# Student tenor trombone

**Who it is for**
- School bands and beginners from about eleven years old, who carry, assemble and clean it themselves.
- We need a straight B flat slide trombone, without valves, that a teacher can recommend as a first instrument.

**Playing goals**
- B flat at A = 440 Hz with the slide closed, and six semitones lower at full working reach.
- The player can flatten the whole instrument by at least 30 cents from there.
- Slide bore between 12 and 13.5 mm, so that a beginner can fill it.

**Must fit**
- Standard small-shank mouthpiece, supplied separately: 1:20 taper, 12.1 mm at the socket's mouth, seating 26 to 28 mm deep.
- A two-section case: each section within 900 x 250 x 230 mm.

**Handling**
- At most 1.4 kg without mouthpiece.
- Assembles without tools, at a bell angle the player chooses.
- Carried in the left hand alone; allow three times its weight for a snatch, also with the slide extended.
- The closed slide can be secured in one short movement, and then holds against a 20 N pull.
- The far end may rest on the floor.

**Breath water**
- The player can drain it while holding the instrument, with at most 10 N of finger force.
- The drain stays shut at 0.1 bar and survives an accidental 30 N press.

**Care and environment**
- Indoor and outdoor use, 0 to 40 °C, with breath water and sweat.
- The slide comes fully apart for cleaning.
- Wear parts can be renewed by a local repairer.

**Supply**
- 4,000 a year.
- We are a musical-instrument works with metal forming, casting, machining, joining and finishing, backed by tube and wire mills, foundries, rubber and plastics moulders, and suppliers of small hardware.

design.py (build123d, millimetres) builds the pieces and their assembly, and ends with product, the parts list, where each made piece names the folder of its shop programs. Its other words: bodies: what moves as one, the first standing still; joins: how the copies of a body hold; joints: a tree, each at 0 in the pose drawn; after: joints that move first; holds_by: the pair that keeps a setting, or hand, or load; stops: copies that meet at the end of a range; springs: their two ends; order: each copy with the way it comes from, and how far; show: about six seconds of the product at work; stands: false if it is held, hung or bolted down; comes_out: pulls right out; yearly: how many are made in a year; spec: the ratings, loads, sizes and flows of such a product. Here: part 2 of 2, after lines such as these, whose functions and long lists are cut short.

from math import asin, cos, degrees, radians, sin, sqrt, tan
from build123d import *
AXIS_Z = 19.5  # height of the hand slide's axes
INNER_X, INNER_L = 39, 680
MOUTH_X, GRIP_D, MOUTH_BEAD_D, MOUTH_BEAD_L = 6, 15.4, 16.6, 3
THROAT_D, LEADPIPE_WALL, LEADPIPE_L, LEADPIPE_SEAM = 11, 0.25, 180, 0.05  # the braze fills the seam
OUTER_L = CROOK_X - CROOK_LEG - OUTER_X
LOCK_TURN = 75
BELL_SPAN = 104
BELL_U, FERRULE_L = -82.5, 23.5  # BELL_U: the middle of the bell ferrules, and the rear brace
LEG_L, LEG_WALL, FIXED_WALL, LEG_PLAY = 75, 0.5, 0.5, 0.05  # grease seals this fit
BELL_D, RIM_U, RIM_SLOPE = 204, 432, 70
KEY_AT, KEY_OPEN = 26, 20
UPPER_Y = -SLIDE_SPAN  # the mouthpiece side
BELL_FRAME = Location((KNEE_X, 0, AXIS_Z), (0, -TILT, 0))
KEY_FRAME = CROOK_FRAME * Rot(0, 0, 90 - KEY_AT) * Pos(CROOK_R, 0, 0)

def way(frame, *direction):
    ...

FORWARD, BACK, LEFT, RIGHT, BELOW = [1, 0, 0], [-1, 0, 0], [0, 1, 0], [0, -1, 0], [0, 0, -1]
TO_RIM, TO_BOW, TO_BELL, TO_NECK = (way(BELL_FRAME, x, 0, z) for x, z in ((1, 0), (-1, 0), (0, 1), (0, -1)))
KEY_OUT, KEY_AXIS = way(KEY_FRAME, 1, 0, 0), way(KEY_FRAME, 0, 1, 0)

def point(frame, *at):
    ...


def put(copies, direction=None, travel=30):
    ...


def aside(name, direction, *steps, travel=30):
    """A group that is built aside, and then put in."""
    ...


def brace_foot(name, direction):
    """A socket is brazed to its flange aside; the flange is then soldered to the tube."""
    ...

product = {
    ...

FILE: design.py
    # The braces are soldered in a jig that sets the tubes parallel. Each section is lacquered before its felts, ring, bumper and key go on.
    "order": [
        put("Tenon-1"), put("Grip socket-1", RIGHT), put("Inner tube-1", FORWARD), put("Plain barrel-1", FORWARD, INNER_L + 10),
        put("Grip brace-1", RIGHT),
        *aside("mouthpiece side", RIGHT,
               put("Mouthpiece receiver-1"), put("Grip socket-2", LEFT), put("Leadpipe-1", FORWARD),
               put("Inner tube-2", FORWARD, LEADPIPE_L + 10), put("Lock barrel-1", FORWARD, INNER_L + 10)),
        put("Felt ring-1, Felt ring-2", FORWARD, INNER_L), put("Lock ring-1", FORWARD, INNER_L),
        *aside("outer", FORWARD,
               put("Hand flange-1"), put("Hand socket-1", RIGHT), put("Outer tube-1", LEFT), put("Hand brace-1", RIGHT),
               *aside("upper outer tube", RIGHT, put("Hand flange-2"), put("Hand socket-2", LEFT), put("Outer tube-2", RIGHT)),
               put("End sleeve-1, End sleeve-2", BACK), put("Lock lug-1", [0, 1, -1]), put("Crook ferrule-1, Crook ferrule-2", FORWARD),
               *aside("crook", FORWARD,
                      put("Crook-1"), put("Drain seat-1", KEY_OUT),
                      *aside("saddle", BELOW, put("Saddle-1"), put("Plain post-1, Tapped post-1", BELOW)),
                      *aside("guard", FORWARD, put("Guard-1"), put("Peg-1", FORWARD))),
               put("Bumper-1", FORWARD),
               *aside("lever", BELOW,
                      put("Key lever-1"), put("Key cup-1", way(KEY_FRAME, 0, 0, 1)), put("Key hub-1", way(KEY_FRAME, 0, -1, 0)),
                      put("Key spring-1", KEY_OUT), put("Pad-1", way(KEY_FRAME, -1, 0, 0), 10)),
               put("Pivot screw-1", KEY_AXIS), travel=OUTER_L + 10),
        *aside("bell", BACK,
               put("Bell receiver-1"), put("Lock nut-1", BACK, 60), put("Neckpipe-1", BACK),
               *aside("small ferrule", TO_BOW, put("Small bell ferrule-1"), *brace_foot("Small", TO_BELL), put("Small fixed tube-1", TO_BOW)),
               *brace_foot("Receiver", TO_BELL), put("Bell brace-2, Bell brace-3", TO_BELL),
               *aside("flare", TO_BELL,
                      put("Rim wire-1"), put("Bell-1", TO_RIM, RIM_U - BELL_U + 10),
                      *aside("large ferrule", TO_BOW, put("Large bell ferrule-1"), *brace_foot("Large", TO_NECK), put("Large fixed tube-1", TO_BOW)),
                      *brace_foot("Stem", TO_NECK)),
               *aside("tuning", TO_BOW,
                      put("Small tuning ferrule-1"), *brace_foot("Small tuning", TO_BELL), put("Bell brace-1", TO_BELL),
                      *aside("large side", TO_BELL, put("Large tuning ferrule-1"), *brace_foot("Large tuning", TO_NECK)),
                      *aside("bow", TO_BOW, put("Back bow shell-1"), put("Front bow shell-1", RIGHT)),
                      put("Small leg-1, Large leg-1", TO_RIM), travel=LEG_L),
               travel=40),
    ],
    # Mouthpiece included, the closed air path is about 2,750 mm: B flat. Seventh position adds 1,140 mm, six semitones.
    "spec": {
        "size": [1175, BELL_D, None],
        "grams": 1200,
        "flows": [{"of": "air", "bar": 0.1, "in": [MOUTH_X + 3, UPPER_Y, AXIS_Z], "out": point(BELL_FRAME, RIM_U - 20, 0, BELL_SPAN), "bore": 10}],
        "loads": [{"joint": "water key", "newtons": 30}],
    },
    "show": [
        {"move": {"slide": 260}, "seconds": 0.9}, {"move": {"slide": 82}, "seconds": 0.7}, {"move": {"slide": 570}, "seconds": 1.3},
        {"move": {"slide": 0}, "seconds": 1.3}, {"move": {"lock": LOCK_TURN}, "seconds": 0.5},
        {"move": {"water key": KEY_OPEN}, "seconds": 0.4}, {"move": {"water key": 0}, "seconds": 0.3},
        {"move": {"tuning": 25}, "seconds": 0.8},
    ],
}
